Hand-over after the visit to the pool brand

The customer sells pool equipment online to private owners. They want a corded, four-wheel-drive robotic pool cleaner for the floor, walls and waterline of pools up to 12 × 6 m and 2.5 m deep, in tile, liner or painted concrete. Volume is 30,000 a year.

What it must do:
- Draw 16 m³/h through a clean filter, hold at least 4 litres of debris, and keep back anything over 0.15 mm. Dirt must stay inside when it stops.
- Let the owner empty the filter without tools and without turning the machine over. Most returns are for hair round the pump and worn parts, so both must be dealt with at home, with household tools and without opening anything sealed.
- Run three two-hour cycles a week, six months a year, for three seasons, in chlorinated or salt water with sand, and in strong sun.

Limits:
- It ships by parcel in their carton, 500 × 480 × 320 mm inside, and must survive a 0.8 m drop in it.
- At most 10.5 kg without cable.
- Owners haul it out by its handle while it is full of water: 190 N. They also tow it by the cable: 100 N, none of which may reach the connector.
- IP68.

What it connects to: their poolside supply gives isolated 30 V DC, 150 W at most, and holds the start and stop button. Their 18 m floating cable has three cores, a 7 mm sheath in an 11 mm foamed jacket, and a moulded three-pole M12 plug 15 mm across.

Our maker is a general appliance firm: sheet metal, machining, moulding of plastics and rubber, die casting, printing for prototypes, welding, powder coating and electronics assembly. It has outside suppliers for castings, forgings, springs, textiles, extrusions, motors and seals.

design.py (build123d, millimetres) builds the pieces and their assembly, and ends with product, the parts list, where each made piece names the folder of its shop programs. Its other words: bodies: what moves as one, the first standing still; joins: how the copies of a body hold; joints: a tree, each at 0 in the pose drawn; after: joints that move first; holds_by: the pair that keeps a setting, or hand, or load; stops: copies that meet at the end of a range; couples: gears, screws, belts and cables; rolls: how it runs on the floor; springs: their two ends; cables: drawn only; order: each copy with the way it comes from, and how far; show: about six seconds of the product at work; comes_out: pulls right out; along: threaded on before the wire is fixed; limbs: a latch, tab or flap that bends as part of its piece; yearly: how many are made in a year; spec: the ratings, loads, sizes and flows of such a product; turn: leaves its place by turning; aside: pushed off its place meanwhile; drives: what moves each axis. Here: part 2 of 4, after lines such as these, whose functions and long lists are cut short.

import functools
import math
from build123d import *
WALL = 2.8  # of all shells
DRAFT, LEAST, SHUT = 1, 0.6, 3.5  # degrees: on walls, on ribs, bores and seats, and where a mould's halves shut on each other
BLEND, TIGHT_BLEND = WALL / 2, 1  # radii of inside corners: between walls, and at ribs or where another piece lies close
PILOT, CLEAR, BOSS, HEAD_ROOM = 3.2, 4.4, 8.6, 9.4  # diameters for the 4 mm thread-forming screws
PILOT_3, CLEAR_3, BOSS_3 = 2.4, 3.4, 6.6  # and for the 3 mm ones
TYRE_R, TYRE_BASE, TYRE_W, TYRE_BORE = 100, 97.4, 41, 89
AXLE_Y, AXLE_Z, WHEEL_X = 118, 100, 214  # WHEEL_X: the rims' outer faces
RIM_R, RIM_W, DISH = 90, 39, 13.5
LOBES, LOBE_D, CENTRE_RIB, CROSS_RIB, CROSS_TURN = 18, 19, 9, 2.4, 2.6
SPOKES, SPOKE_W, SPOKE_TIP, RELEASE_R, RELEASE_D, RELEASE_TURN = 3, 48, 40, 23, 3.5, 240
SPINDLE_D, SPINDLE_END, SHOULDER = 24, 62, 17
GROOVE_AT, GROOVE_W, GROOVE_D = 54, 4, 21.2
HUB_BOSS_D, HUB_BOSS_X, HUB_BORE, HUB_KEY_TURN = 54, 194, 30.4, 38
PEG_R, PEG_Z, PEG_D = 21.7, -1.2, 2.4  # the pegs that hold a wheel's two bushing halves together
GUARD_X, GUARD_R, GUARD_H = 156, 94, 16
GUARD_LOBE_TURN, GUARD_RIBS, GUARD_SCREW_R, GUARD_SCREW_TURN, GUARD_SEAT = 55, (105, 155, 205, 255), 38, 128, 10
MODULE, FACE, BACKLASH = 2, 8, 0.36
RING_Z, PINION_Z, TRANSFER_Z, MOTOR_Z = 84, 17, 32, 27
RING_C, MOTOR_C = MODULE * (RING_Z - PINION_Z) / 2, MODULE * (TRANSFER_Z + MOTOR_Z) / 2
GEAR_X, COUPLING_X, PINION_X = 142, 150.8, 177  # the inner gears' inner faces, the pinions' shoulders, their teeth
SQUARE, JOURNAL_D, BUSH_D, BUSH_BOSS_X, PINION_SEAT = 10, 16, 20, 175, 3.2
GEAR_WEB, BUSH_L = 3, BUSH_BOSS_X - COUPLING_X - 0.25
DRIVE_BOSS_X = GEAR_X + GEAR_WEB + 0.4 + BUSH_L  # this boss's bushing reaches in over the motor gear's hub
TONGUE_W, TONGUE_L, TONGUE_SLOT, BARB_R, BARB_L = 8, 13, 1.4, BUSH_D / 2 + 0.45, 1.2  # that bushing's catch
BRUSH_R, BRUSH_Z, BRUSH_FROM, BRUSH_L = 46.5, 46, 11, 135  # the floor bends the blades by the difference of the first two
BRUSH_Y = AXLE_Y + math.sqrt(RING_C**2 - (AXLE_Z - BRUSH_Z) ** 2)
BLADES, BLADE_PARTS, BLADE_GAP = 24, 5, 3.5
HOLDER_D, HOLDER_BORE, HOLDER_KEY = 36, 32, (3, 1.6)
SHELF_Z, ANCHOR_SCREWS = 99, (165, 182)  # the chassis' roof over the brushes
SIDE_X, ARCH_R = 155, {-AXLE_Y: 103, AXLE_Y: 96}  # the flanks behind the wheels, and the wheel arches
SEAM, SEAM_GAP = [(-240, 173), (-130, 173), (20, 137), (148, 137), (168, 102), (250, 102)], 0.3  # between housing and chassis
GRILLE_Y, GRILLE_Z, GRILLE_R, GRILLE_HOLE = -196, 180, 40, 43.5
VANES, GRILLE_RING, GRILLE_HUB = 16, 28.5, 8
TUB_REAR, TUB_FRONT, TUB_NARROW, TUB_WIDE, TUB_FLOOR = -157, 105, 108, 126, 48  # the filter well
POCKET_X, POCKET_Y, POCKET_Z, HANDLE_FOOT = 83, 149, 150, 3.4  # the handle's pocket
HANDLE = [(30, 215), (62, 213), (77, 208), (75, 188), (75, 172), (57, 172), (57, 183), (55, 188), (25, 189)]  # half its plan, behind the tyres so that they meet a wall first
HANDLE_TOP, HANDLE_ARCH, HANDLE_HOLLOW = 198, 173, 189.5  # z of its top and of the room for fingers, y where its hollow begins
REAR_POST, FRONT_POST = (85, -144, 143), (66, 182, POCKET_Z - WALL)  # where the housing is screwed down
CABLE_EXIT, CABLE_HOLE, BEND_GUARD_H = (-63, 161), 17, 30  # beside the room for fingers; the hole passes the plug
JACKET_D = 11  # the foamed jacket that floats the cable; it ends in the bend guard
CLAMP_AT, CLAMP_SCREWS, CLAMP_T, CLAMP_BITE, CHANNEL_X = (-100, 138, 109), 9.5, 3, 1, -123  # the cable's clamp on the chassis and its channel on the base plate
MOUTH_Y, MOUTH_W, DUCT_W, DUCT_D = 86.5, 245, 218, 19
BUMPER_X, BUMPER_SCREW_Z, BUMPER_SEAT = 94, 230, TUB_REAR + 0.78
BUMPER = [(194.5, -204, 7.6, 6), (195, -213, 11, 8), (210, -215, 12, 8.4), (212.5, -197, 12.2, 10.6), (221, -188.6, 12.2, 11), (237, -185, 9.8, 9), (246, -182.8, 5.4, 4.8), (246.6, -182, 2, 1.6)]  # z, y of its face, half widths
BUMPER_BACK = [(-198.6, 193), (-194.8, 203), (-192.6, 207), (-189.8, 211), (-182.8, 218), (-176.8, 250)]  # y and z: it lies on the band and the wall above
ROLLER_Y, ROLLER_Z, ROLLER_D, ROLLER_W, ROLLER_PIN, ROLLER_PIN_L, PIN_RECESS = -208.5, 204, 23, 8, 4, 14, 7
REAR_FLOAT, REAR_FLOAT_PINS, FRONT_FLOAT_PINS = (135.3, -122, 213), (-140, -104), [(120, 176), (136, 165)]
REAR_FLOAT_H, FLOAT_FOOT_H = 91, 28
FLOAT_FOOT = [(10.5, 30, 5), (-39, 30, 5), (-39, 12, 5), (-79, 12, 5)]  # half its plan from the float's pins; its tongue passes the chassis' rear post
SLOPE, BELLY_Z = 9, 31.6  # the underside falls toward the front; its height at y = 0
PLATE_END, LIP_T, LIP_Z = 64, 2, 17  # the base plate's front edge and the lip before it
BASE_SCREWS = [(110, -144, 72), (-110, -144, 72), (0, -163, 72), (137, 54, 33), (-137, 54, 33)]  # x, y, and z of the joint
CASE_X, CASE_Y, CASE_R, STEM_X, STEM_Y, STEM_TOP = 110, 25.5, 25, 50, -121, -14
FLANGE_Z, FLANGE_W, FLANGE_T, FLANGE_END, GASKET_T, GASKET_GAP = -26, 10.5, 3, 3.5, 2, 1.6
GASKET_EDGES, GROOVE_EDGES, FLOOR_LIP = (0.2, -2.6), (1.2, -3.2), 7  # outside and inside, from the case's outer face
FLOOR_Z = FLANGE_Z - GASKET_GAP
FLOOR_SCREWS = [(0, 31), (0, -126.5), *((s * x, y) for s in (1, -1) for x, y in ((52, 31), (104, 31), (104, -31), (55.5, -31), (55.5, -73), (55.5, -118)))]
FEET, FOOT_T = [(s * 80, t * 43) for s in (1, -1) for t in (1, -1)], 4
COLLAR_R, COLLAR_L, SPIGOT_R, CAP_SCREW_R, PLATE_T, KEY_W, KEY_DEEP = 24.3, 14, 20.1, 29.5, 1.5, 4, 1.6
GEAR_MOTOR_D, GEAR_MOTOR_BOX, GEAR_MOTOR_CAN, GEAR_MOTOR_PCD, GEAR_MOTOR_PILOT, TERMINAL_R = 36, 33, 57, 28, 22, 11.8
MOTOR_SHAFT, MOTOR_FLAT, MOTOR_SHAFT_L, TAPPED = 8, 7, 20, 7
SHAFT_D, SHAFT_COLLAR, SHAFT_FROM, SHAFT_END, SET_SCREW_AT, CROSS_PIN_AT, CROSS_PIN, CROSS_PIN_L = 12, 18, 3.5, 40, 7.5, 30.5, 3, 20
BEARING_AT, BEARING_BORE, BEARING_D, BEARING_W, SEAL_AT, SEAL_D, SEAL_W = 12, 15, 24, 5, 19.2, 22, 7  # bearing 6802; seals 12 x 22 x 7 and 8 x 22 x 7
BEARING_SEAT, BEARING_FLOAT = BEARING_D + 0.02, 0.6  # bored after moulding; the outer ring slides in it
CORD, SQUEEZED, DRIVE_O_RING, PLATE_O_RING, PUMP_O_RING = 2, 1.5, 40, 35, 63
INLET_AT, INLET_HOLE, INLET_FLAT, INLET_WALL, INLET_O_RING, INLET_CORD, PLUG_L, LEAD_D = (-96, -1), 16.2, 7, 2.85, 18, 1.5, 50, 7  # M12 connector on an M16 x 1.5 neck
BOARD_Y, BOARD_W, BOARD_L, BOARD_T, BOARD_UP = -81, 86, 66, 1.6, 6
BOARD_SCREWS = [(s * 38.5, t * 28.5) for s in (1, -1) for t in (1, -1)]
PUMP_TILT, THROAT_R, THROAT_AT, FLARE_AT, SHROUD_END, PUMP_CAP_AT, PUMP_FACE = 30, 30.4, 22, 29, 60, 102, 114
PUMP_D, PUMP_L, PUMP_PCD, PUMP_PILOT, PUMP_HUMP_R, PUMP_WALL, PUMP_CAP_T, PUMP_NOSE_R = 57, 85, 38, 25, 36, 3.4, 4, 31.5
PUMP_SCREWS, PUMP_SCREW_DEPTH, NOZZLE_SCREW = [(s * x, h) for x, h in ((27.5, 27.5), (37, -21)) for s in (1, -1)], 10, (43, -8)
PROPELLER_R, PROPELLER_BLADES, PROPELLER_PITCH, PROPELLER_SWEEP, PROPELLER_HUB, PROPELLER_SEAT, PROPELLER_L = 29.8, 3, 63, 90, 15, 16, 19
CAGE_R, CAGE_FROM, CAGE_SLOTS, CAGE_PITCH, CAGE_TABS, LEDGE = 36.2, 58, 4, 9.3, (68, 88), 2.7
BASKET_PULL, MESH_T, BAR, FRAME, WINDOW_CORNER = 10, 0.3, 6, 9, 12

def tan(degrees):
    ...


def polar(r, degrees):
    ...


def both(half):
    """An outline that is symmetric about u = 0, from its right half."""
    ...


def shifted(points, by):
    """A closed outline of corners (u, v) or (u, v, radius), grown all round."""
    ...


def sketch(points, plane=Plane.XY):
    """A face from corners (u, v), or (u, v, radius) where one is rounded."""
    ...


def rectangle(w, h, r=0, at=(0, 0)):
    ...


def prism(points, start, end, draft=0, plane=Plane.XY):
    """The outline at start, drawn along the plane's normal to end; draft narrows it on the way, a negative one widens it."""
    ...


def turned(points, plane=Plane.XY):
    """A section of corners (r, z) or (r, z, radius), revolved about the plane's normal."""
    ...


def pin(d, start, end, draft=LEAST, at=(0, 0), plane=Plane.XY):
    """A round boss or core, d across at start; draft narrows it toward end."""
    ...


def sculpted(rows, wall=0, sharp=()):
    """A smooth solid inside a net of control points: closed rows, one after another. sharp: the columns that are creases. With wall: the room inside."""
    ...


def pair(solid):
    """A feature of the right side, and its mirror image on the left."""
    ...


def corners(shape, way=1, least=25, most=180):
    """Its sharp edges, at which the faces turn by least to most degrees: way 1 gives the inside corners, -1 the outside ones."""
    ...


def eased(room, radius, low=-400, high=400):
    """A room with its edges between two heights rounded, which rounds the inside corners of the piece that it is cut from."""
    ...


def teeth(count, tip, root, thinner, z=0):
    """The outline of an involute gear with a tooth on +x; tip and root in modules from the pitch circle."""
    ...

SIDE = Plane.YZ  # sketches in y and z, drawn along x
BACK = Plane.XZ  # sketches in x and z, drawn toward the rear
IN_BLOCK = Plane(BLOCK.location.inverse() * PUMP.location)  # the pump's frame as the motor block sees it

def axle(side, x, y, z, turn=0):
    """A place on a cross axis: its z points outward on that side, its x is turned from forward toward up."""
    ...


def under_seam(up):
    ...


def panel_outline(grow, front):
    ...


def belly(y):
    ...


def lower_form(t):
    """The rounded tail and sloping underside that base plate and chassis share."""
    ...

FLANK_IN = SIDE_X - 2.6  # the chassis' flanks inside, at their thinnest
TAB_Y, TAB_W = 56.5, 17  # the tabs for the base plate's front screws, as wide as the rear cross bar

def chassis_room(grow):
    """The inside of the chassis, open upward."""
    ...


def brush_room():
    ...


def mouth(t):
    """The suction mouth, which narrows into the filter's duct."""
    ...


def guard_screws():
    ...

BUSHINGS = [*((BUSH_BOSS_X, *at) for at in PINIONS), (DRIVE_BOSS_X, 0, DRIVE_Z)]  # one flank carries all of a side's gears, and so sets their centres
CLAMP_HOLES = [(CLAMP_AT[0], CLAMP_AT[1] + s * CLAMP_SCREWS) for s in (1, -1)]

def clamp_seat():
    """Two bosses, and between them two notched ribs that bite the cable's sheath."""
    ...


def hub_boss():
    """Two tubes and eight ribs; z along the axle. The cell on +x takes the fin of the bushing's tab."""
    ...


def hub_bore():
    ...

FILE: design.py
def make_chassis():
    side = [(-240, 0), (40, 0), (80, 18.5), (172, 18.5, 22), (210, 92), (210, 200), (-240, 200)]
    plan = both([(170, -240), (170, 178), (122, 202, 60), (40, 207)])
    web = [(150, SHELF_Z - 2.6), (202, SHELF_Z - 1), (FRONT_POST[1] + 5, FRONT_POST[2] - 12.5), (FRONT_POST[1] - 5, FRONT_POST[2] - 12.5)]
    bar_y, bar_z = BASE_SCREWS[0][1:]
    with BuildPart() as chassis:
        add(lower_form(0.3) & under_seam(-SEAM_GAP) & prism(side, -170, 170, plane=SIDE) & prism(plan, 102, 200, -DRAFT).fuse(prism(plan, 102, 0, DRAFT)))
        add([chassis_room(0), brush_room(), panel_outline(SEAM_GAP, PLATE_END + LIP_T + SEAM_GAP)], mode=Mode.SUBTRACT)
        strip = [(y, belly(y) + WALL + LIP_T - 0.3 + up) for y, up in ((50, 0), (70, 0), (70, WALL), (50, WALL))]
        under_strip, ahead = [(y, z - LIP_T + 0.7) for y, z in strip], prism(rectangle(400, 40, at=(0, PLATE_END + LIP_T + SEAM_GAP + 20)), 0, 60)
        add([mouth(WALL) & lower_form(WALL / 2) & ahead, prism(strip, -MOUTH_W / 2 - 3, MOUTH_W / 2 + 3, plane=SIDE),  # it pinches the inlet lip
             *pair(prism(under_strip, MOUTH_W / 2 + 0.1, MOUTH_W / 2 + 3, plane=SIDE)), prism(under_strip, -MOUTH_W / 2 - 3, MOUTH_W / 2 + 3, plane=SIDE) & ahead,
             *pair(prism(rectangle(24, TAB_W, at=(FLANK_IN - 11.5, TAB_Y)), BASE_SCREWS[3][2], BASE_SCREWS[3][2] + WALL)),
             *(p for y, z in ((TAB_Y, BASE_SCREWS[3][2]), (bar_y, bar_z)) for p in pair(prism(rectangle(4.7, TAB_W, at=(153, y)), z + 1, 10, LEAST) & lower_form(WALL / 2))),  # their feet on the flanks
             prism(both([(FLANK_IN + 0.6, bar_y + 8.5), (FLANK_IN + 0.6, bar_y - 8.5), (20, bar_y - 8.5), (7, BASE_SCREWS[2][1] - 6, 4)]), bar_z, bar_z + WALL),  # rear cross bar
             prism(rectangle(2 * FLANK_IN + 1.2, 2.6, at=(0, bar_y)), bar_z + 1, bar_z + 12, LEAST),
             *(pin(BOSS, z + 1, z + 12.5, at=(x, y)) for x, y, z in BASE_SCREWS),
             *pair(pin(14.2, REAR_POST[2] - 12, bar_z + 1, -DRAFT, REAR_POST[:2])), *pair(pin(14.2, FRONT_POST[2] - 12, SHELF_Z - 1, -DRAFT, FRONT_POST[:2])),
             *pair(prism(web, 0, 100, plane=SIDE) & prism(rectangle(2.6, 200, at=FRONT_POST[:2]), SHELF_Z - 3, POCKET_Z, LEAST)),  # they take the handle's pull
             *(p for x, y, z in (REAR_POST, FRONT_POST) for p in pair(pin(BOSS + 0.4, z - 12.5, z, at=(x, y)))),
             *(p for at in FRONT_FLOAT_PINS for p in pair(pin(4.4, SHELF_Z - 1, SHELF_Z + 30, at=at))), *clamp_seat()])
        fillet(corners(chassis.part).filter_by_position(Axis.Z, bar_z + WALL - 0.1, bar_z + WALL + 0.1).filter_by(Axis.X), TIGHT_BLEND)
        outside = [*(axle(1, 0, y, AXLE_Z, HUB_KEY_TURN) * hub_boss() for y in ARCH_R), *(pin(BUSH_D + 6, SIDE_X - 1, x, at=at, plane=SIDE) for x, *at in BUSHINGS),
                   *(pin(BOSS, SIDE_X - 1, GUARD_X + GUARD_SEAT, at=at, plane=SIDE) for at in guard_screws())]
        add([s for boss in outside for s in pair(boss)])
        fillet(chassis.edges(Select.NEW), TIGHT_BLEND)
        add([mouth(0), *(h for bore in chassis_bores() for h in pair(bore)), *chassis_cores(), *(pin(PILOT, CLAMP_AT[2], 84, at=at) for at in CLAMP_HOLES),
             *(pin(PILOT, z, z - 15.5, at=(s * x, y)) for x, y, z in (REAR_POST, FRONT_POST) for s in (1, -1)),
             *(pin(PILOT, z, z + 13, at=(x, y)) for x, y, z in BASE_SCREWS), *(pin(CLEAR, SHELF_Z - 4, SHELF_Z + 1, 0, (0, y)) for y in ANCHOR_SCREWS)], mode=Mode.SUBTRACT)
    return chassis.part


def chassis_cores():
    """The hollows of the four posts that carry the housing."""
    return [*pair(pin(8.8, REAR_POST[2] - 12 - WALL, BASE_SCREWS[0][2] - 1, -DRAFT, REAR_POST[:2])), *pair(pin(8.8, FRONT_POST[2] - 12 - WALL, SHELF_Z - 4, -DRAFT, FRONT_POST[:2]))]


def chassis_bores():
    seat = turned([(0, FLANK_IN - 1.8), (BUSH_D / 2 - 0.24, FLANK_IN - 1.8), (BUSH_D / 2, BUSH_BOSS_X - 0.6), (BUSH_D / 2 + 0.6, BUSH_BOSS_X), (0, BUSH_BOSS_X)])
    return [*(axle(1, 0, y, AXLE_Z, HUB_KEY_TURN) * hub_bore() for y in ARCH_R), *(axle(1, x - BUSH_BOSS_X, y, z) * seat for x, y, z in BUSHINGS),
            *(pin(PILOT, GUARD_X + GUARD_SEAT, SIDE_X + 0.6, at=at, plane=SIDE) for at in guard_screws())]


# ---------------------------------------------------------------- wheels, gears and brushes; z along the axle, outward


def spoke_star(narrower, z):
    """The outline of the three spokes, which narrow toward the rim."""
    root, tip, corners = SPOKE_W / 2 - narrower, SPOKE_TIP / 2 - narrower, []
    for k in range(SPOKES):
        turn = k * 360 / SPOKES
        corners += [tuple(Vector(100, v).rotate(Axis.Z, turn))[:2] for v in (-tip, tip)]
        corners.append((*polar(root / math.sin(math.radians(180 / SPOKES)), turn + 180 / SPOKES), 15 + narrower))
    return sketch(corners, Plane.XY.offset(z)).outer_wire()


def spokes(t):
    """They rise from the dish with a blended foot and a rounded shoulder."""
    star = Solid.make_loft([spoke_star(narrower + 0.6 * t, z - t) for narrower, z in ((-4, -DISH - 0.6), (0.5, -DISH + 1), (3.4, -9.6), (6, -6.4), (11, -4))])
    return star & turned([(0, -DISH - 5), (81.5 if t else 80.5, -DISH - 5), (83.2 - 0.6 * t, -8.5 - t), (18, -4.6 - t), (0, -4.6 - t)])


def spindle_r(z):
    """The spindle tapers from its shoulder."""
    return SPINDLE_D / 2 + (z + SHOULDER) * tan(LEAST)


def make_wheel():
    back = -DISH - WALL
    with BuildPart() as wheel:
        revolve(sketch([(0, -DISH), (79, -DISH, 3), (85, -3), (85.8, -0.5), (86.5, 0), (RIM_R - 1.1, 0), (RIM_R - 0.48, -0.6), (RIM_R - 0.4, -3), (88, -4.5), (83.6, -12.9, TIGHT_BLEND), (RIM_R, -13.2), (RIM_R - 0.26, -RIM_W), (0, -RIM_W)], Plane.XZ), Axis.Z)
        add(spokes(0))
        revolve(sketch([(0, -7), (21, -7), (19.5, -2.6, 1.5), (0, -2.6)], Plane.XZ), Axis.Z)
        revolve(sketch([(0, -4.4), (2.5, -4.4), (3.5, -5.4), (10, -5.1, 8), (14, -2.4), (0, -2.4)], Plane.XZ), Axis.Z, mode=Mode.SUBTRACT)
        lens = turned([(0, -36), (4.9, -36), (6.7, -4, 220), (6.3, 18), (0, 18)], SIDE.rotated((0, 3.6, 0)))
        with PolarLocations(0, SPOKES):
            add(Pos(62, 0, -2.2) * lens, mode=Mode.SUBTRACT)  # a groove along each spoke
        add(pin(RELEASE_D + 5, -7, -3.4, 15, polar(RELEASE_R, RELEASE_TURN)))  # the release hole's collar
        ring = Solid.make_loft([teeth(RING_Z, 1.25, 0.8, -BACKLASH / 2 - 0.1, -RIM_W).outer_wire(), teeth(RING_Z, 1.13, 0.92, 0.2, back).outer_wire()], True)  # the ring gear
        a, b = -GROOVE_AT, -GROOVE_AT - GROOVE_W
        spindle = turned([(0, -7), (17, -7), (16.9, -SHOULDER), (14.8, -SHOULDER), (14.7, -8, TIGHT_BLEND), (spindle_r(-8), -8, BLEND), (spindle_r(a), a), (GROOVE_D / 2, a), (GROOVE_D / 2, b), (spindle_r(b), b),
                          (spindle_r(1 - SPINDLE_END), 1 - SPINDLE_END), (spindle_r(-SPINDLE_END) - 1, -SPINDLE_END), (0, -SPINDLE_END)])
        add([spokes(3.2), ring], mode=Mode.SUBTRACT)
        add(spindle)
        fillet(wheel.edges(Select.NEW), TIGHT_BLEND)
        add([eased(pin(18, -SPINDLE_END, -8, LEAST), BLEND, -9), pin(RELEASE_D + 0.2, -12, 0, at=polar(RELEASE_R, RELEASE_TURN))], mode=Mode.SUBTRACT)
    return wheel.part


def make_tyre():
    """Stretched 1% over the rim, with a bead in the rim's groove."""
    half, middle, crown = TYRE_W / 2, 1 - TYRE_W / 2, TYRE_R - 0.5
    with BuildPart() as tyre:
        revolve(sketch([(TYRE_BORE + 0.1, middle - half), (TYRE_BASE - 1.6, middle - half, 3.5), (TYRE_BASE + 0.4, middle, 110), (TYRE_BASE - 1.6, middle + half, 3.5), (TYRE_BORE + 0.1, middle + half),
                        (TYRE_BORE, -7), (TYRE_BORE - 1.5, -9), (TYRE_BORE - 1.5, -12.5), (TYRE_BORE - 0.17, -12.8)], Plane.XZ), Axis.Z)
        band = [(96, CENTRE_RIB / 2 + 0.8), (crown - 0.3, CENTRE_RIB / 2), (crown - 0.2, 0.9), (TYRE_R, 0.6)]
        revolve(sketch([(r, middle + z) for z, r in both([p[::-1] for p in band])], Plane.XZ), Axis.Z)
        radial = Plane((0, 0, middle), x_dir=(0, 1, 0), z_dir=(1, 0, 0))
        lobe = pin(LOBE_D + 2, 95, 101, 14, plane=radial) & turned([(90, middle - 15), (crown - 0.3, middle - 15), (crown, middle), (crown - 0.3, middle + 15), (90, middle + 15)])
        rib = prism([(94, 3 - half), (97.6, 3 - half, 1), (99, -4), (99, 4), (97.6, half - 3, 1), (94, half - 3)], -2, 2, plane=Plane.XZ.shift_origin((0, 0, middle)))
        rib &= prism(both([(CROSS_RIB / 2 - 0.2, -half), (CROSS_RIB / 2 + 0.15, 0), (CROSS_RIB / 2 - 0.2, half)]), 90, 101, plane=radial)
        nibs = [prism(rectangle(1.8, 5, at=(0, s * 15)), 95, 96.9, plane=radial) for s in (1, -1)]
        with PolarLocations(0, LOBES):
            add([lobe, pin(5.4, 99, TYRE_R - 0.1, 20, plane=radial), *nibs, *(rib.rotate(Axis.Z, 180 / LOBES + s * CROSS_TURN) for s in (1, -1))])
    return tyre.part


HUB_DROP = WHEEL_X - HUB_BOSS_X
BUSHING_END = HUB_DROP - SPINDLE_END


def bushing_inner(z):
    return spindle_r(z - HUB_DROP) + 0.15


def bushing_outer(z):
    return HUB_BORE / 2 - 0.1 + z * tan(LEAST)


def bushing_half(key_w):
    """On +x; z = 0 at the end of the chassis' boss. Its rib lies in the spindle's groove, a pointed key finds the keyway, and two lugs meet the other half's."""
    inner, outer, end = bushing_inner, bushing_outer, BUSHING_END
    top, a, b = HUB_DROP - SHOULDER - 0.2, HUB_DROP - GROOVE_AT - 0.25, HUB_DROP - GROOVE_AT - GROOVE_W + 0.25
    lug = [(16, 0.1), (PEG_R - 2.3, 0.1), (PEG_R - 2.3, -5), (PEG_R + 2.3, -5), (PEG_R + 2.3, top - 0.1), (16, top - 0.1)]
    with BuildPart() as half:
        revolve(sketch([(inner(top), top), (18, top), (18, 0), (outer(0), 0), (outer(end + 1), end + 1), (outer(end) - 1, end), (inner(end), end), (inner(b), b), (GROOVE_D / 2 + 0.15, b), (GROOVE_D / 2 + 0.15, a), (inner(a), a)], Plane.XZ), Axis.Z)
        add([prism(rectangle(40, 60, at=(-19.95, 0)), -60, 10), prism(rectangle(50, 20, at=(0, top + 10)), 0, 20, -LEAST, SIDE), prism([(0, 0), (20, 0), (20, 0.2)], -20, 20, plane=BACK) - pin(2 * outer(0), -1, 1, 0)], mode=Mode.SUBTRACT)
        add([prism(both([(0.3, -8), (key_w / 2, -6), (key_w / 2, 0.5)]), HUB_BORE / 2 - 1.7, HUB_BORE / 2 + 1.3, plane=SIDE), *(prism([(s * y, z) for y, z in lug], 0.05, 3, plane=SIDE) for s in (1, -1))])
    return half.part


def make_wheel_bushing():
    """The half with the locking tab, which snaps behind the flank. A 3 mm rod through the wheel's small hole runs up the tab's fin and frees the wheel."""
    inner, outer, end, catch = bushing_inner, bushing_outer, BUSHING_END, FLANK_IN - 0.9 - HUB_BOSS_X
    tab = turned([(inner(end + 25) + 0.2, end + 25), (outer(end + 25) - 0.1, end + 25), (outer(catch) - 0.1, catch), (outer(catch) + 1.15, catch), (outer(catch) + 1.15, catch - 0.8), (outer(catch) - 0.8, catch - 4),
                  (inner(end) + 1.2, catch - 4), (inner(end) + 1.2, end + 18)])
    fin = [(14, -26), (RELEASE_R - 3, -29), (RELEASE_R + 0.8, -34), (RELEASE_R + 0.8, -36), (14, -38)]
    with BuildPart() as bushing:
        add(bushing_half(3))
        add(prism(rectangle(10.4, 32, at=(0, end + 8)), 0, 20, plane=SIDE), mode=Mode.SUBTRACT)
        add([tab & prism(rectangle(7, 80, at=(0, -20)), 0, 20, plane=SIDE), prism(fin, -2, 2, plane=BACK) & prism(rectangle(2.3, 80), 13, 25, LEAST, SIDE),
             *(turned([(0, 0.1), (PEG_D / 2 + 0.03, 0.1), (PEG_D / 2 + 0.03, -2.3), (PEG_D / 2 - 0.3, -2.8), (0, -2.8)], SIDE.shift_origin((0, s * PEG_R, PEG_Z))) for s in (1, -1))])
    return bushing.part


def make_bushing_shell():
    """The plain half, pressed on the other's pegs."""
    with BuildPart() as shell:
        add(bushing_half(2.3))
        add([pin(PEG_D, 0, 4, 0, (s * PEG_R, PEG_Z), SIDE) for s in (1, -1)], mode=Mode.SUBTRACT)
    return shell.part


def guard_form(t):
    dish = turned([(0, t), (47 - t, t, 3), (50 - t, GUARD_H - 2.5 + t, 9 + t), (GUARD_R + t, GUARD_H - 2.5 + t, 2), (GUARD_R + t, GUARD_H + t), (0, GUARD_H + t)])
    lobes = [pin(33 - 2 * t, t + 0.01, GUARD_H - 1 + t, -2, polar(RING_C, s * GUARD_LOBE_TURN)) for s in (1, -1)]
    webs = [prism(rectangle(30, 27 - 2 * t, at=(RING_C - 18, 0)), t + 0.01, GUARD_H - 1 + t, -2).rotate(Axis.Z, s * GUARD_LOBE_TURN) for s in (1, -1)]
    seats = [pin(HEAD_ROOM + 0.6 + 2 * t, GUARD_SEAT + t, -1, -DRAFT, polar(GUARD_SCREW_R, s * GUARD_SCREW_TURN)) for s in (1, -1)]
    return dish.fuse(*lobes, *webs).cut(*seats)


def make_wheel_guard():
    """Keeps stones out of a rear wheel's ring gear; one lobe takes the pinion's boss on the right, the other on the left."""
    with BuildPart() as guard:
        add(guard_form(0))
        for turn in GUARD_RIBS:
            add((prism([(46, 1), (52, 1), (84, GUARD_H - 2.4), (46, GUARD_H - 2)], -2, 2, plane=Plane.XZ) & prism(rectangle(200, 2.4), GUARD_H, 0, DRAFT)).rotate(Axis.Z, turn))
        add(guard_form(2.5), mode=Mode.SUBTRACT)
        add([pin(HUB_BOSS_D + 0.5, -1, 4, 0), *(pin(BUSH_D + 6.6, -1, 4, 0, polar(RING_C, s * GUARD_LOBE_TURN)) for s in (1, -1)),
             *(pin(CLEAR, 0, GUARD_H, 0, polar(GUARD_SCREW_R, s * GUARD_SCREW_TURN)) for s in (1, -1))], mode=Mode.SUBTRACT)
    return guard.part


BUSH_BORE = [(JOURNAL_D / 2 - 0.13, -BUSH_L), (JOURNAL_D / 2 + 0.13, 1.35)]  # r and z of its ends


def make_gear_bushing():
    """z = 0 at the end of its boss."""
    end = -BUSH_L
    with BuildPart() as bushing:
        revolve(sketch([(JOURNAL_D / 2 + 0.5, 1.75), (12, 1.75), (12, 0), (BUSH_D / 2 + 0.03, 0), (BUSH_D / 2 - 0.2, end + 0.6), (BUSH_D / 2 - 0.7, end), *BUSH_BORE], Plane.XZ), Axis.Z)
    return bushing.part


BARB_AT = FLANK_IN - 1.3 - DRIVE_BOSS_X


def make_drive_bushing():
    """The motor gear's bushing. No pinion lies in front of it, so a tongue in its wall snaps behind the flank; a hook through the bore frees it."""
    r, root, tip = BUSH_D / 2, BARB_AT + TONGUE_L, BARB_AT - BARB_L
    barb = turned([(r - 1, BARB_AT), (BARB_R, BARB_AT), (BARB_R, BARB_AT - 0.4), (r - 0.3, tip), (r - 1, tip)])
    inner, outer = TONGUE_W / 2, TONGUE_W / 2 + TONGUE_SLOT
    slot = both([(outer, tip - TONGUE_SLOT, 1), (outer, root, 0.6), (inner, root, 0.6), (inner, tip)])
    with BuildPart() as bushing:
        add(make_gear_bushing())
        add(barb & prism(rectangle(TONGUE_W + TONGUE_SLOT, 2 * BUSH_L), 0, -BUSH_D, plane=SIDE))
        add(prism(slot, -r - 1, -r / 2, DRAFT, SIDE), mode=Mode.SUBTRACT)
    return bushing.part


def make_pinion():
    """17 teeth on a hollow journal that ends in a square; z = 0 at its shoulder."""
    start = PINION_X - COUPLING_X
    with BuildPart() as pinion:
        extrude(teeth(PINION_Z, 1, 1.25, BACKLASH / 2, start), FACE, (0, 0, 1))
        revolve(sketch([(0, 0), (JOURNAL_D / 2 - 0.7, 0), (JOURNAL_D / 2 - 0.27, 0.5), (JOURNAL_D / 2, start), (0, start)], Plane.XZ), Axis.Z)
        add(prism(rectangle(SQUARE, SQUARE, 1.5), 0, -FACE, LEAST) & prism(rectangle(SQUARE - 1.4, SQUARE - 1.4, 1), -FACE, 0, -30))
        tip = MODULE * (PINION_Z / 2 + 1)
        add(turned([(tip - 2, start + FACE), (tip + 2, start + FACE), (tip + 2, start + FACE - 2)]), mode=Mode.SUBTRACT)  # leads the ring gear on
        add([pin(HEAD_ROOM - 0.4, PINION_SEAT, start + FACE, -LEAST), pin(CLEAR, -FACE, 4, -LEAST), pin(23.4, start + FACE, start + 2.6, DRAFT) - pin(15, start + FACE, start, -DRAFT)], mode=Mode.SUBTRACT)
    return pinion.part


COUPLING_END = PINION_SEAT - 25.6  # the 4 x 25 screw's boss


def coupling():
    """The square socket, its lead-in and the pilot hole that take a pinion; z = 0 at the pinion's shoulder."""
    return [prism(rectangle(SQUARE + 0.1, SQUARE + 0.1, 1.5), 0, -FACE - 0.1, LEAST), prism(rectangle(SQUARE + 1.3, SQUARE + 1.3, 2.1), 0, -1.5, 30), pin(PILOT, -FACE, COUPLING_END - 1)]


def coupling_hub(web):
    return turned([(0, 0), (8.6, 0), (8.7, web), (8.6, -FACE - 2.6), (BOSS / 2, -FACE - 2.6), (BOSS / 2 - 0.13, COUPLING_END), (0, COUPLING_END)])


def make_transfer_gear():
    """32 teeth; z = 0 at the pinion's shoulder."""
    low, rim = GEAR_X - COUPLING_X, MODULE * (TRANSFER_Z / 2 - 1.25) - 3
    with BuildPart() as gear:
        extrude(teeth(TRANSFER_Z, 1, 1.25, BACKLASH / 2, low), FACE, (0, 0, 1))
        add(pin(2 * rim, low + FACE, low + GEAR_WEB, DRAFT), mode=Mode.SUBTRACT)
        add(coupling_hub(low + 1))
        add(coupling(), mode=Mode.SUBTRACT)
    return gear.part


def make_motor_gear():
    """27 teeth, with a slot for the drive shaft's cross pin, and a hub that runs in the flank's bushing; z = 0 at the gear motor's face."""
    low, rim = GEAR_X - CASE_X, MODULE * (MOTOR_Z / 2 - 1.25) - 3
    with BuildPart() as gear:
        extrude(teeth(MOTOR_Z, 1, 1.25, BACKLASH / 2, low), FACE, (0, 0, 1))
        add(pin(2 * rim, low + FACE, low + GEAR_WEB, DRAFT), mode=Mode.SUBTRACT)
        hub = JOURNAL_D / 2 - 0.22
        add([turned([(0, low + 1), (hub + 0.03, low + 1), (hub - 0.03, low + FACE - 1), (hub - 0.8, low + FACE), (0, low + FACE)]), pin(SHAFT_D + 8, low + 1, CROSS_PIN_AT - 3.5)])
        add([pin(SHAFT_D - 0.04, 20, SHAFT_END + 1, 0), prism(rectangle(30, CROSS_PIN + 0.1), CROSS_PIN_AT + CROSS_PIN / 2, CROSS_PIN_AT - 4, -LEAST)], mode=Mode.SUBTRACT)
    return gear.part


def make_brush_holder():
    """z = 0 at its pinion's shoulder."""
    a, b, r = BRUSH_FROM + BRUSH_L - COUPLING_X, BRUSH_FROM - COUPLING_X, HOLDER_D / 2
    with BuildPart() as holder:
        revolve(sketch([(0, a + 2.4), (r + 1.8, a + 2.4), (r + 1.8, a), (r, a), (r, b), (r + 1.8, b), (r + 1.8, b - 2.4), (HOLDER_BORE / 2 + 0.5, b - 2.4), (HOLDER_BORE / 2, b - 1.8), (HOLDER_BORE / 2 - 1.35, a - 0.3), (0, a - 0.3)], Plane.XZ), Axis.Z)
        add([coupling_hub(a + 1), *pair(prism(rectangle(HOLDER_KEY[1] + 1, HOLDER_KEY[0], at=(r + HOLDER_KEY[1] / 2 - 0.5, 0)), b, a))])  # two keys drive the brush
        add(coupling(), mode=Mode.SUBTRACT)
    return holder.part


BRUSH_PITCH = BRUSH_L / BLADE_PARTS


def make_brush():
    """One row of blades, keyed and stretched on the holder; z = 0 in its middle."""
    root, corners = HOLDER_D / 2 + 3.6, []
    for k in range(BLADES):
        corners += [tuple(Vector(r, v).rotate(Axis.Z, k * 360 / BLADES))[:2] for r, v in ((root, -1.05), (BRUSH_R, -0.65), (BRUSH_R, 0.65), (root, 1.05))]
    with BuildPart() as brush:
        add([prism(corners, 0, (BRUSH_PITCH - BLADE_GAP) / 2, LEAST), pin(2 * root - 1, 0, BRUSH_PITCH / 2)])
        add([pin(HOLDER_D - 0.9, 0, BRUSH_PITCH / 2, -LEAST), prism(rectangle(HOLDER_D + 2 * HOLDER_KEY[1], HOLDER_KEY[0]), 0, BRUSH_PITCH / 2, -LEAST)], mode=Mode.SUBTRACT)
        mirror(about=Plane.XY)
    return brush.part


ANCHOR = [(BRUSH_Y - 24, BRUSH_Z - 22, 21), (BRUSH_Y + 18, BRUSH_Z - 22, 21), (ANCHOR_SCREWS[1] + 9, SHELF_Z - WALL), (ANCHOR_SCREWS[0] - 9, SHELF_Z - WALL), (BRUSH_Y - 21, BRUSH_Z + 12, 20)]  # y and z


def make_brush_anchor():
    """Carries the inner ends of both brushes; in the product's frame."""
    top, stub = SHELF_Z - WALL, HOLDER_BORE / 2 - 0.2
    with BuildPart() as anchor:
        add(pair(prism(ANCHOR, 0, BOSS / 2, LEAST, SIDE) - prism(shifted(ANCHOR, -2.6), 1.5, 6, -DRAFT, SIDE)))
        fillet(corners(anchor.part), TIGHT_BLEND - 0.1)
        add([p for y in ANCHOR_SCREWS for p in pair(prism(rectangle(BOSS - 0.6, 13, at=(y, top - 7.5)), 0, BOSS / 2 - 0.3, DRAFT, SIDE))])
        add(pair(turned([(0, 1), (stub + 1.6, 1), (stub + 1.5, BRUSH_FROM - 2.7), (stub, BRUSH_FROM - 2.7), (stub - 0.15, 22), (stub - 1, 23), (0, 23)], SIDE.shift_origin((0, BRUSH_Y, BRUSH_Z)))))
        fillet(anchor.edges(Select.NEW), TIGHT_BLEND - 0.1)
        add([*pair(pin(2 * stub - 4.8, 0, 23, -LEAST, (BRUSH_Y, BRUSH_Z), SIDE)), *(pin(PILOT, top, top - 11, at=(0, y)) for y in ANCHOR_SCREWS)], mode=Mode.SUBTRACT)
    return anchor.part


# ---------------------------------------------------------------- bumpers, handle, floats and lip; in the product's frame, about x = 0


def bumper_pocket():
    """Cores the tongue and both cheeks from behind."""
    floor = [(-194, 190), (-194, 204), (-195.2, 210.6), (-186.6, 218, 10), (-180.6, 246), (-150, 246), (-150, 190)]
    tongue = prism(both([(8.6, 205), (9.4, 226, 40), (4.6, 242.5, 4)]), 175, 200, LEAST, BACK) & prism(floor, -20, 20, plane=SIDE)
    return tongue.fuse(*pair(prism([(6.2, 199), (8.6, 199), (9, 209.6), (6.2, 209.6)], 186, 204, LEAST, BACK)))


def make_bumper():
    """A tongue that lies on the housing and sweeps out to a slot for the roller, with a long boss for its screw."""
    rows = [[(x, y, z) for x, y in both([(0.75 * front_x, front), (front_x, front + 0.2), (front_x + 0.3, front + 3), (back_x, -172)])] for z, front, back_x, front_x in BUMPER]
    clear = ROLLER_D / 2 + 0.6
    slot = prism(rectangle(ROLLER_W + 1, 40, at=(0, ROLLER_Z)), 190, 225, -LEAST, BACK) & prism(
        [(-230, 185), (-185, 185), (-185, 203), (ROLLER_Y + clear, 203), (ROLLER_Y + clear, ROLLER_Z + clear, clear), (-230, ROLLER_Z + clear + 0.6)], -20, 20, plane=SIDE)
    with BuildPart() as bumper:
        add(sculpted(rows, sharp=(3, 4)))
        add([prism([*BUMPER_BACK, (-150, 250), (-150, 193)], -20, 20, plane=SIDE), bumper_pocket(), slot], mode=Mode.SUBTRACT)
        add(pin(BOSS, 185, -TUB_REAR + 1.9, 0.55, (0, BUMPER_SCREW_Z), BACK))
        add([pin(PILOT, -TUB_REAR + 1.9, 183.5, at=(0, BUMPER_SCREW_Z), plane=BACK), pin(ROLLER_PIN - 0.05, -20, 20, 0, (ROLLER_Y, ROLLER_Z), SIDE),
             *pair(pin(PIN_RECESS, ROLLER_PIN_L / 2, 20, -DRAFT, (ROLLER_Y, ROLLER_Z), SIDE))], mode=Mode.SUBTRACT)
    return bumper.part


def make_roller():
    r, h, bore = ROLLER_D / 2, ROLLER_W / 2, ROLLER_PIN / 2 + 0.1
    half = [(bore, h), (4.4, h), (4.6, 1.3), (r - 3.6, 1.3), (r - 3.4, h), (r - 0.1, h, 2.8)]
    with BuildPart() as roller:
        revolve(sketch([*half, (r, 0), *((p[0], -p[1], *p[2:]) for p in half[::-1])], Plane.XZ), Axis.Z)
    return roller.part


def handle_form(t, low):
    plan = shifted(both(HANDLE), -t)
    return sculpted([[(x, y, z) for x, y in shifted(plan, -step)] for z, step in ((low, 0), (HANDLE_TOP - t, 1.2), (HANDLE_TOP - t, 6.5 - t))])


def handle_hollow(t, low):
    return handle_form(t, low) & prism(rectangle(200, 60, at=(0, HANDLE_HOLLOW + t - WALL + 30)), low, HANDLE_TOP, DRAFT)


def finger_room(grow):
    return prism(shifted(both([(53, POCKET_Z - 5), (45, HANDLE_ARCH, 12)]), grow), -150, -230, plane=BACK)

def make_handle():
    """A bridge across the pocket, open below for the middle float; its screws lie in wells."""
    over_feet = [(160, HANDLE_ARCH), (HANDLE_HOLLOW - 2.3, HANDLE_ARCH), (HANDLE_HOLLOW - 1.8, HANDLE_TOP + 1), (160, HANDLE_TOP + 1)]
    with BuildPart() as handle:
        add(handle_form(0, POCKET_Z) - prism(over_feet, -100, 100, plane=SIDE))
        add([handle_hollow(WALL, POCKET_Z - 1), finger_room(0), *pair(pin(HEAD_ROOM, POCKET_Z + HANDLE_FOOT, HANDLE_TOP + 1, -LEAST, FRONT_POST[:2])),
             *pair(pin(CLEAR, POCKET_Z - 1, POCKET_Z + 5, 0, FRONT_POST[:2]))], mode=Mode.SUBTRACT)
    return handle.part


def make_middle_float():
    """Fills the handle; the pocket's floor keeps its ends in."""
    with BuildPart() as block:
        add(handle_hollow(WALL - 0.15, POCKET_Z + 0.5))
        add(finger_room(0.5), mode=Mode.SUBTRACT)
    return block.part


def make_right_float():
    """Fills the right front corner."""
    with BuildPart() as block:
        add(prism([(85, 160, 6), (149, 142, 6), (149, 176, 14), (126, 194, 14), (85, 196, 6)], SHELF_Z, 181, 3))
        fillet(block.edges().group_by(Axis.Z)[-1], 1.5)
        add([pin(4.2, SHELF_Z - 1, SHELF_Z + 32, at=at) for at in FRONT_FLOAT_PINS], mode=Mode.SUBTRACT)
    return block.part


def make_left_float():
    with BuildPart() as block:
        add(make_right_float().mirror(Plane.YZ))
    return block.part


def make_rear_float():
    """Hangs under a fender, with a foot under the filter well; z = 0 at its top and x outward."""
    foot = [*FLOAT_FOOT, *((x, -y, r) for x, y, r in reversed(FLOAT_FOOT))]
    with BuildPart() as block:
        add([prism(rectangle(32, 86, 7, (-1, 0)), -REAR_FLOAT_H, 0, DRAFT), prism(foot, -REAR_FLOAT_H, -REAR_FLOAT_H - FLOAT_FOOT_H, DRAFT)])
        fillet(block.edges().group_by(Axis.Z)[0], 3)
        add([pin(3.7, 1, -30, at=(0, y - REAR_FLOAT[1])) for y in REAR_FLOAT_PINS], mode=Mode.SUBTRACT)
    return block.part


def make_cable_clamp():
    """A saddle that squeezes the floating cable on the chassis' ribs, so that no pull reaches the plug; z = 0 on its bosses."""
    with BuildPart() as clamp:
        add([prism(rectangle(12, 2 * CLAMP_SCREWS + 10, 4), 0, CLAMP_T), pin(LEAD_D + 2 * CLAMP_T, -8, 8, 0, (0, -CLAMP_BITE), SIDE) & prism(rectangle(11.9, 30), 0, 8, DRAFT)])
        add([pin(LEAD_D + 0.2, -8, 8, 0, (0, -CLAMP_BITE), SIDE), *(pin(CLEAR, 0, CLAMP_T, 0, (0, s * CLAMP_SCREWS)) for s in (1, -1))], mode=Mode.SUBTRACT)
    return clamp.part


def make_bend_guard():
    """Rides on the floating cable, and is pushed into the pocket's floor; z = 0 on that floor."""
    r, bore = CABLE_HOLE / 2, JACKET_D / 2
    with BuildPart() as guard:
        revolve(sketch([(bore + 1.5, -WALL - 3), (r - 0.8, -WALL - 3), (r + 0.8, -WALL - 0.6), (r + 0.8, -WALL), (r, -WALL), (r, 0), (r + 2, 0), (r + 2, 2), (bore + 3.4, 3, 1.5),
                        (bore + 1.2, BEND_GUARD_H), (bore, BEND_GUARD_H), (bore + 0.4, -WALL)], Plane.XZ), Axis.Z)
    return guard.part


LIP = [(PLATE_END - 11, belly(PLATE_END - 11) + WALL), (PLATE_END + 0.1, belly(PLATE_END) + WALL), (PLATE_END + 0.6, LIP_Z), (PLATE_END + 1.8, LIP_Z), (PLATE_END + LIP_T + 0.2, belly(PLATE_END + LIP_T) + WALL + LIP_T),
       (PLATE_END - 11, belly(PLATE_END - 11) + WALL + LIP_T)]  # y and z


def make_inlet_lip():
    """Hangs behind the mouth, so that the pump draws along the floor."""
    with BuildPart() as lip:
        extrude(sketch(LIP, SIDE), MOUTH_W / 2, both=True)
    return lip.part


# ---------------------------------------------------------------- motor block


def case_plan(grow, ends):
    return both([(STEM_X + grow, STEM_Y - grow, grow + 5), (STEM_X + grow, -CASE_Y - grow), (CASE_X + ends, -CASE_Y - grow), (CASE_X + ends, CASE_Y + grow)])


def case_form(t):
    """A tunnel across for the gear motors, and a stem with a sloping hump for board and pump motor."""
    low, r = FLANGE_Z - t, CASE_R - 0.4 - t
    tunnel = prism(both([(CASE_Y - t, low), (r, CASE_R - t, r)]), -CASE_X, CASE_X, plane=SIDE)
    hump = both([(60, -120), (60, STEM_TOP - t), (PUMP_HUMP_R + 0.3 - t, STEM_TOP - t), (PUMP_HUMP_R - 0.4 - t, PUMP_HUMP_R - t, PUMP_HUMP_R - 0.5 - t)])
    stem = prism(both([(STEM_X - t, STEM_Y + t, 5 - t), (STEM_X - t, CASE_Y - 0.6 - t)]), low, 80, DRAFT) & prism(hump, -PUMP_FACE - t * PUMP_WALL / WALL, -280, plane=IN_BLOCK)
    return stem + (tunnel & prism(rectangle(2 * (CASE_X - 0.7 * t), 80), low, 40, LEAST) if t else tunnel)


def pump_hole(start, end):
    """The pump motor goes in here; its flat sides let the mould's halves pass each other."""
    return pin(PUMP_D + 1, -start, -end, 0, plane=IN_BLOCK) + prism(rectangle(PUMP_D + 1.1, 11), -start, -end, plane=IN_BLOCK)


INLET = Plane((-STEM_X + (INLET_AT[1] - FLANGE_Z) * tan(DRAFT), *INLET_AT), x_dir=(0, 1, 0), z_dir=(-1, 0, tan(DRAFT)))
END = Plane((CASE_X, 0, 0), x_dir=(0, 1, 0), z_dir=(1, 0, 0))  # the right gear motor's face


def inlet_hole(grow, start):
    """Its flat keeps the socket from turning."""
    return pin(INLET_HOLE + grow, start, 3.4 - STEM_X, 0, INLET_AT, SIDE) & prism(rectangle(30, 30, at=(INLET_AT[0] + INLET_FLAT + 0.1 + grow / 2 - 15, INLET_AT[1])), start, 0, plane=SIDE)


def pump_lugs():
    """For the pump cap's screws: two on the hump's shoulders, and two inside, under the stem's ledges."""
    (x, h), (u, v), r, end = PUMP_SCREWS[0], PUMP_SCREWS[2], 2.6, -PUMP_FACE - PUMP_SCREW_DEPTH - 2.5
    upper = prism([(x - r, h - 3), (x + r + 0.2, h - 11.5), (x + r, h + r, r - 0.1), (x - r, h + r, r - 0.1)], -PUMP_FACE, end - 6, plane=IN_BLOCK) & prism(rectangle(200, 60, at=(0, -110)), 0, 80, DRAFT)
    lower = prism([(u - r, v - r, r - 0.1), (u + r, v - r, r - 0.1), (u + r + 0.15, STEM_TOP - 1), (u - r - 0.15, STEM_TOP - 1)], -PUMP_FACE - 1, end, plane=IN_BLOCK)
    return [*pair(upper), *pair(lower)]


def keys(r):
    """Two keys, or the notches for them, at the rim of a motor plate."""
    return [rectangle(KEY_W, 2 * KEY_DEEP, at=(0, s * r)) for s in (1, -1)]


def make_motor_case():
    bore = SPIGOT_R + 0.1
    collar = turned([(bore, 0), (COLLAR_R + 0.15, 0), (COLLAR_R, COLLAR_L), (bore + 1.8, COLLAR_L), (bore + 1.5, COLLAR_L - 0.5), (bore + 1.5, COLLAR_L - 2.6), (bore + 0.12, COLLAR_L - 2.6)])
    ears = [pin(BOSS_3, COLLAR_L, 0, -LEAST, (s * CAP_SCREW_R, 0)) + prism(rectangle(5, 2.2, at=(s * (COLLAR_R + 1), 0)), 0, COLLAR_L, LEAST) for s in (1, -1)]
    end = collar.fuse(*ears, *(prism(k, 0, PLATE_T - 0.1) for k in keys(SPIGOT_R))).cut(*(pin(PILOT_3, COLLAR_L, 3, at=(s * CAP_SCREW_R, 0)) for s in (1, -1)))
    with BuildPart() as case:
        add([case_form(0), prism(case_plan(FLANGE_W, FLANGE_END), FLANGE_Z, FLANGE_Z + FLANGE_T)])
        fillet(corners(case.part).filter_by_position(Axis.Z, FLANGE_Z, FLANGE_Z + FLANGE_T + 0.1), TIGHT_BLEND)
        fillet(corners(case.part).filter_by_position(Axis.Y, STEM_Y, -2 * CASE_Y), TIGHT_BLEND)  # beside the hump
        add([*pair(END * end), *(pin(BOSS_3, FLANGE_Z + 1, FLANGE_Z + 9, at=at) for at in FLOOR_SCREWS)])
        for x, y in FEET:  # level pads, for upright screws
            level = Plane((x, y, FLANGE_Z + WALL / 2), x_dir=(1, 0, 0), z_dir=(0, *polar(1, 90 + SLOPE)))
            add(prism(rectangle(12, 13.6, 3, (x, y - math.copysign(1.2, y))), FLANGE_Z - 5, FLANGE_Z + 9) & prism(rectangle(30, 30), -FOOT_T / 2, FOOT_T / 2, plane=level))
        add([eased(case_form(WALL), TIGHT_BLEND, FLANGE_Z), pump_hole(PUMP_FACE - 1, PUMP_FACE + 5), pin(GEAR_MOTOR_D + 0.6, -CASE_X, CASE_X, 0, plane=SIDE), inlet_hole(0, -STEM_X - 1),
             *(pin(PILOT_3, FLANGE_Z, FLANGE_Z + 9.5, at=at) for at in FLOOR_SCREWS), *(pin(CLEAR + 0.8, FLANGE_Z - 5, FLANGE_Z + 9, 0, at) for at in FEET)], mode=Mode.SUBTRACT)
        add(pump_lugs())
        add([pin(PILOT_3, -PUMP_FACE, -PUMP_FACE - PUMP_SCREW_DEPTH, 0, at, IN_BLOCK) for at in PUMP_SCREWS], mode=Mode.SUBTRACT)
    return case.part


def make_motor_floor():
    """Closes the case and carries the board. The screws clamp its rim on the flange, the gasket lies in a groove, and a tall lip stiffens it."""
    groove, lip = (case_plan(edge, edge) for edge in GROOVE_EDGES)
    posts = [(x, BOARD_Y + y) for x, y in BOARD_SCREWS]
    with BuildPart() as floor:
        add(prism(case_plan(FLANGE_W, FLANGE_END), FLANGE_Z, FLOOR_Z - WALL, LEAST))
        add([prism(groove, FLOOR_Z, FLANGE_Z), *(prism(rectangle(15, 8, at=(x, math.copysign(CASE_Y + FLANGE_W + 2.4, y))), FLOOR_Z - 0.8, FLANGE_Z) for x, y in FEET)], mode=Mode.SUBTRACT)
        add(prism(lip, FLOOR_Z, FLOOR_Z + FLOOR_LIP, LEAST) - prism(shifted(lip, -1.75), FLOOR_Z, FLOOR_Z + FLOOR_LIP, -LEAST))
        add([*(prism(rectangle(2 * STEM_X - 8, 1.6, at=(0, y)), FLOOR_Z, FLOOR_Z + 2.5) for y in (-95, -67, -35)), *(prism(rectangle(1.6, 2 * CASE_Y - 8, at=(x, 0)), FLOOR_Z, FLOOR_Z + 2.5) for x in (-78, -46, 0, 46, 78)),
             *(pin(BOSS_3, FLOOR_Z, FLOOR_Z + BOARD_UP, at=at) for at in posts)])
        add([*(pin(PILOT_3, FLOOR_Z + BOARD_UP, FLOOR_Z - 1, at=at) for at in posts), *(pin(CLEAR_3, FLOOR_Z - WALL, FLANGE_Z, 0, at) for at in FLOOR_SCREWS)], mode=Mode.SUBTRACT)
    return floor.part


GASKET = [case_plan(edge, edge) for edge in GASKET_EDGES]


def make_gasket():
    """40 Shore A, squeezed 20%."""
    with BuildPart() as gasket:
        extrude(sketch(GASKET[0]) - sketch(GASKET[1]), GASKET_T, (0, 0, 1))
    return gasket.part


def bolt_circle(pcd):
    return [polar(pcd / 2, 45 + 90 * k) for k in range(4)]


DRIVE_PLATE = SPIGOT_R - 0.1, GEAR_MOTOR_PILOT + 0.1, GEAR_MOTOR_PCD, 3.4  # radius, bore, bolt circle and holes


def notches(r):
    return [shifted(key, 0.1) for key in keys(r + 0.1)]


def make_drive_plate():
    r, bore, pcd, hole = DRIVE_PLATE
    with BuildPart() as plate:
        with BuildSketch():
            Circle(r)
            Circle(bore / 2, mode=Mode.SUBTRACT)
            with Locations(*bolt_circle(pcd)):
                Circle(hole / 2, mode=Mode.SUBTRACT)
            add([sketch(n) for n in notches(r)], mode=Mode.SUBTRACT)
        extrude(amount=PLATE_T)
    return plate.part


SPIGOT_END, BEARING_END = PLATE_T + SQUEEZED, BEARING_AT + BEARING_W


def make_drive_cap():
    """Presses the motor plate home through an O-ring, which takes up the scatter of their lengths, and holds bearing and seal; z = 0 at the gear motor's face."""
    top, nose, seat = COLLAR_L + WALL, SEAL_AT + SEAL_W + 0.6, BEARING_SEAT / 2
    with BuildPart() as cap:
        revolve(sketch([(17.5, SPIGOT_END), (SPIGOT_R - 0.5, SPIGOT_END), (SPIGOT_R - 0.1, SPIGOT_END + 0.6), (SPIGOT_R + 0.02, COLLAR_L), (COLLAR_R, COLLAR_L), (COLLAR_R, top), (14.3, top), (14.1, nose),
                        (SEAL_D / 2 + 0.3, nose), (SEAL_D / 2, nose - 0.6), (SEAL_D / 2, SEAL_AT), (9.6, SEAL_AT), (9.6, BEARING_END + BEARING_FLOAT), (seat, BEARING_END + BEARING_FLOAT), (seat, BEARING_AT + 0.2),
                        (seat + 0.4, BEARING_AT - 0.3), (14.5, BEARING_AT - 0.3), (14.6, COLLAR_L), (17.35, COLLAR_L)], Plane.XZ), Axis.Z)
        add([prism(rectangle(14, 9, 4.2, (s * (CAP_SCREW_R - 2.6), 0)), COLLAR_L, top) - pin(CLEAR_3, COLLAR_L, top, 0, (s * CAP_SCREW_R, 0)) for s in (1, -1)])
    return cap.part


SHAFT_DRILL, SHAFT_BORE, SHAFT_SHOULDER = 6.8, MOTOR_SHAFT + 0.03, 17.4


def make_drive_shaft():
    """Pushed on until the gear motor's shaft stops on the bore's step, and set-screwed on its flat; z = 0 at the motor's face. The bearing passes clear over the seal's hard-chromed track."""
    r, seat, collar, bore, drill = SHAFT_D / 2 + 0.005, BEARING_BORE / 2 + 0.005, SHAFT_COLLAR / 2, SHAFT_BORE / 2, SHAFT_DRILL / 2
    with BuildPart() as shaft:
        revolve(sketch([(bore + 0.4, SHAFT_FROM), (collar - 0.4, SHAFT_FROM), (collar, SHAFT_FROM + 0.4), (collar, BEARING_AT - 0.7), (SHAFT_SHOULDER / 2, BEARING_AT - 0.7), (SHAFT_SHOULDER / 2, BEARING_AT), (seat, BEARING_AT),
                        (seat, BEARING_END), (seat - 0.5, BEARING_END + 1), (r, BEARING_END + 1), (r, SHAFT_END - 2.5), (r - 0.9, SHAFT_END), (0, SHAFT_END), (0, MOTOR_SHAFT_L + 1 + drill / tan(59)),
                        (drill, MOTOR_SHAFT_L + 1), (drill, MOTOR_SHAFT_L), (bore, MOTOR_SHAFT_L), (bore, SHAFT_FROM + 0.4)], Plane.XZ), Axis.Z)
        add([pin(4, 0, collar, 0, (0, SET_SCREW_AT), SIDE), pin(CROSS_PIN - 0.01, -collar, collar, 0, (0, CROSS_PIN_AT), SIDE)], mode=Mode.SUBTRACT)
    return shaft.part


PUMP_CAP_H = PUMP_FACE - PUMP_CAP_AT + WALL
PUMP_SEAL_AT, PUMP_SEAL_END, PUMP_PILOT_SEAT = 2.4, 2.4 + SEAL_W, PUMP_PILOT + 0.04


def make_pump_cap():
    """The pump motor's flange and cooler: the motor is screwed flat on its dry side, and the pump draws water over the other. z = 0 at the motor's face, where its O-ring seals on the case."""
    groove, pilot, seal, t, ear = PUMP_O_RING / 2, PUMP_PILOT_SEAT / 2, SEAL_D / 2, PUMP_CAP_T, PUMP_CAP_H - WALL
    x, h = NOZZLE_SCREW
    with BuildPart() as cap:
        revolve(sketch([(pilot + 0.3, 0), (PUMP_HUMP_R, 0), (PUMP_HUMP_R - 0.2, t), (PUMP_NOSE_R + 0.25, t, 0.8), (PUMP_NOSE_R - 0.05, PUMP_CAP_H, 0.8), (29.2, PUMP_CAP_H, 0.8), (28.6, t, 1.5), (14.2, t, 0.8),
                        (13.7, PUMP_SEAL_END + 2, 1), (7, PUMP_SEAL_END + 2), (7.1, PUMP_SEAL_END), (seal, PUMP_SEAL_END), (seal, PUMP_SEAL_AT + 0.6), (seal + 0.4, PUMP_SEAL_AT - 0.2), (pilot, PUMP_SEAL_AT - 0.2), (pilot, 0.3)], Plane.XZ), Axis.Z)
        for u, v in PUMP_SCREWS:
            reach = math.hypot(u, v)
            add(prism([(33, -6), (reach + 3.8, -3.5, 3.2), (reach + 3.8, 3.5, 3.2), (33, 6)], 0, t, 2).rotate(Axis.Z, math.degrees(math.atan2(v, u))))
        add([*pair(pin(7.8, 0, ear, 1.5, NOZZLE_SCREW)), *pair(prism(rectangle(x - 29.6, 3, at=((x + 29.6) / 2, h)), 0, ear - 1, 1.5))])
        add([turned([(groove - 0.05, 0), (groove + 2.8, 0), (groove + 2.7, SQUEEZED), (groove + 0.05, SQUEEZED)]), *(pin(CLEAR_3 + 0.3, 0, t, 2, at) for at in PUMP_SCREWS),
             *(pin(4.6, 0, t, 2, at) for at in bolt_circle(PUMP_PCD)), *pair(pin(2.5, 0, ear, 0, NOZZLE_SCREW))], mode=Mode.SUBTRACT)
    return cap.part


def make_board():
    with BuildPart() as board:
        with BuildSketch():
            RectangleRounded(BOARD_W, BOARD_L, 3)
            with Locations(*BOARD_SCREWS):
                Circle(1.6, mode=Mode.SUBTRACT)
        extrude(amount=BOARD_T)
    return board.part


# ---------------------------------------------------------------- pump; z along the jet from the grille's centre

OUTLET = Plane((0, 0, 0), x_dir=(1, 0, 0), z_dir=(0, *polar(1, 90 + PUMP_TILT)))  # the grille's upright face
THROAT = Plane((0, 0, -THROAT_AT), x_dir=(1, 0, 0), z_dir=(0, *polar(1, 98)))  # where its vanes end


def funnel(mouth, throat, plane=THROAT):
    return Solid.make_loft([Wire.make_circle(mouth, OUTLET), Wire.make_circle(throat, plane)], True)


def along_jet(front, back, deep):
    """Joins two outlines of the grille's face, the second moved into the nozzle."""
    return Solid.make_loft([front, back.moved(Pos(0, 0, -deep))], True)


def rod(r, deep, draft=LEAST):
    return along_jet(Wire.make_circle(r, OUTLET), Wire.make_circle(r + deep * tan(draft) * 1.2, OUTLET), deep)


def grille_ring():
    return (rod(GRILLE_RING + 0.6, 38) - rod(GRILLE_RING - 0.6, 38, -LEAST)).moved(Pos(0, 0, -1.2))


def behind_throat():
    return prism(rectangle(160, 160), 0, -110, plane=THROAT)


def make_nozzle():
    """A shroud round the propeller, open above toward the filter well, that widens into the grille."""
    end, cap, top = -PUMP_CAP_AT, WALL - PUMP_CAP_AT, 8 - THROAT_AT
    r = THROAT_R + (top - cap) * tan(LEAST)
    x, h = NOZZLE_SCREW
    blade = lambda t, k: sketch(rectangle(GRILLE_R - 4, t, at=(GRILLE_R / 2 + 4, 0)), OUTLET * Rot(0, 0, k * 360 / VANES)).outer_wire()
    with BuildPart() as nozzle:
        vanes = [along_jet(blade(1.2, k), blade(2.8, k), 62).moved(Pos(0, 0, -1)) for k in range(VANES)]
        add(funnel(GRILLE_R, THROAT_R + 2.7, Plane.XY.offset(-FLARE_AT)) - (funnel(GRILLE_R - 2.2, THROAT_R + 1.3).cut(*vanes, grille_ring(), rod(GRILLE_HUB, 30))))
        add([rod(GRILLE_HUB - 2.6, 26, DRAFT).moved(Pos(0, 0, -3)), rod(GRILLE_HUB - 2, 0.4, 0)], mode=Mode.SUBTRACT)
        ear = prism([(31, 1), (31, h), (x - 3, h - 5, 4), (x + 5, h - 5, 4), (x + 5.2, 1)], end, end + 5) & prism([(LEDGE, end), (h - 6, end), (h - 6, cap - 0.1), (LEDGE, cap + 0.1)], 0, 60, plane=SIDE)
        trough = turned([(0, -FLARE_AT), (THROAT_R + 2.7, -FLARE_AT), (r + 2.6, cap + 4), (r + 2.9, end), (0, end)]).fuse(prism([(0, end), (LEDGE, end), (LEDGE, -41), (0, -41)], -x - 5.2, x + 5.2, plane=SIDE), *pair(ear))
        add(trough)
        add([turned([(0, top), (THROAT_R, top), (r, cap), (31.6, cap), (31.8, end), (0, end)]) & behind_throat(), prism([(LEDGE, end - 1), (50, end - 1), (50, -SHROUD_END + 0.8), (LEDGE, -SHROUD_END)], -50, 50, plane=SIDE),
             *pair(pin(CLEAR_3, end, cap + 1, 0, NOZZLE_SCREW)), *(slot for s in CAGE_TABS for slot in pair(prism(rectangle(2.3, 6.4, at=(CAGE_R - 1.1, -s)), 0.01, -LEDGE, plane=BACK)))], mode=Mode.SUBTRACT)
    return nozzle.part


def make_pump_guard():
    """A half cage over the nozzle's inlet, with four barbed legs."""
    length = CAGE_SLOTS * CAGE_PITCH + 2.8
    leg = [(CAGE_R - 1.6, LEDGE + 1), (CAGE_R - 0.15, LEDGE + 1), (CAGE_R - 0.1, -0.1), (CAGE_R + 0.55, -0.1), (CAGE_R + 0.55, -0.6), (CAGE_R - 0.5, -2.8), (CAGE_R - 1.5, -2.8)]
    with BuildPart() as guard:
        add(turned(rectangle(2, 2 * length, at=(CAGE_R - 1, -CAGE_FROM - length / 2))) & prism(rectangle(90, length, at=(0, -CAGE_FROM - length / 2)), -LEDGE, -40, LEAST, BACK))
        add([slot for k in range(CAGE_SLOTS) for x, w in ((4.6, 7.6), (14, 8), (23, 7), (35.3, 13.8))
             for slot in pair(prism(rectangle(w, CAGE_PITCH - 2.3, at=(x, -CAGE_FROM - 1.4 - (k + 0.5) * CAGE_PITCH)), -7, -40, -LEAST, BACK))], mode=Mode.SUBTRACT)
        add([p for s in CAGE_TABS for p in pair(prism(leg, 3 - s, -3 - s))])
    return guard.part


def helical(section):
    """A section in x and z, swept along one blade's helix."""
    path = Edge.make_helix(PROPELLER_PITCH, PROPELLER_PITCH * PROPELLER_SWEEP / 360, PROPELLER_R, lefthand=True)
    return Solid.sweep(sketch(section, Plane.XZ), path, is_frenet=True)


def make_propeller():
    """Left-handed, so that its drag tightens the screw; z = 0 at the hub's end toward the motor."""
    with BuildPart() as propeller:
        revolve(sketch([(0, 0), (PROPELLER_HUB / 2, 0), (PROPELLER_HUB / 2 - 0.2, PROPELLER_L, 2), (0, PROPELLER_L)], Plane.XZ), Axis.Z)
        with PolarLocations(0, PROPELLER_BLADES):
            add(helical([(6, -16), (PROPELLER_HUB / 2 + 0.1, -16), (PROPELLER_HUB / 2 + 0.3, 0.3), (PROPELLER_R, 0.8), (PROPELLER_R, 2.4), (6, 3)]) & pin(70, 0, PROPELLER_L, 0))
        flat = MOTOR_FLAT - MOTOR_SHAFT / 2
        add([pin(MOTOR_SHAFT + 0.02, PROPELLER_SEAT, 0, -0.55) & prism(rectangle(20, 20, at=(flat - 9.99, 0)), PROPELLER_SEAT, 0, -0.55), pin(CLEAR, PROPELLER_SEAT, PROPELLER_L, 0)], mode=Mode.SUBTRACT)
    return propeller.part


# ---------------------------------------------------------------- filter

FILTER = Plane((0, 0, 0), x_dir=(1, 0, 0), z_dir=(0, *polar(1, 90 - BASKET_PULL)))  # the basket's frame: its core leaves along y
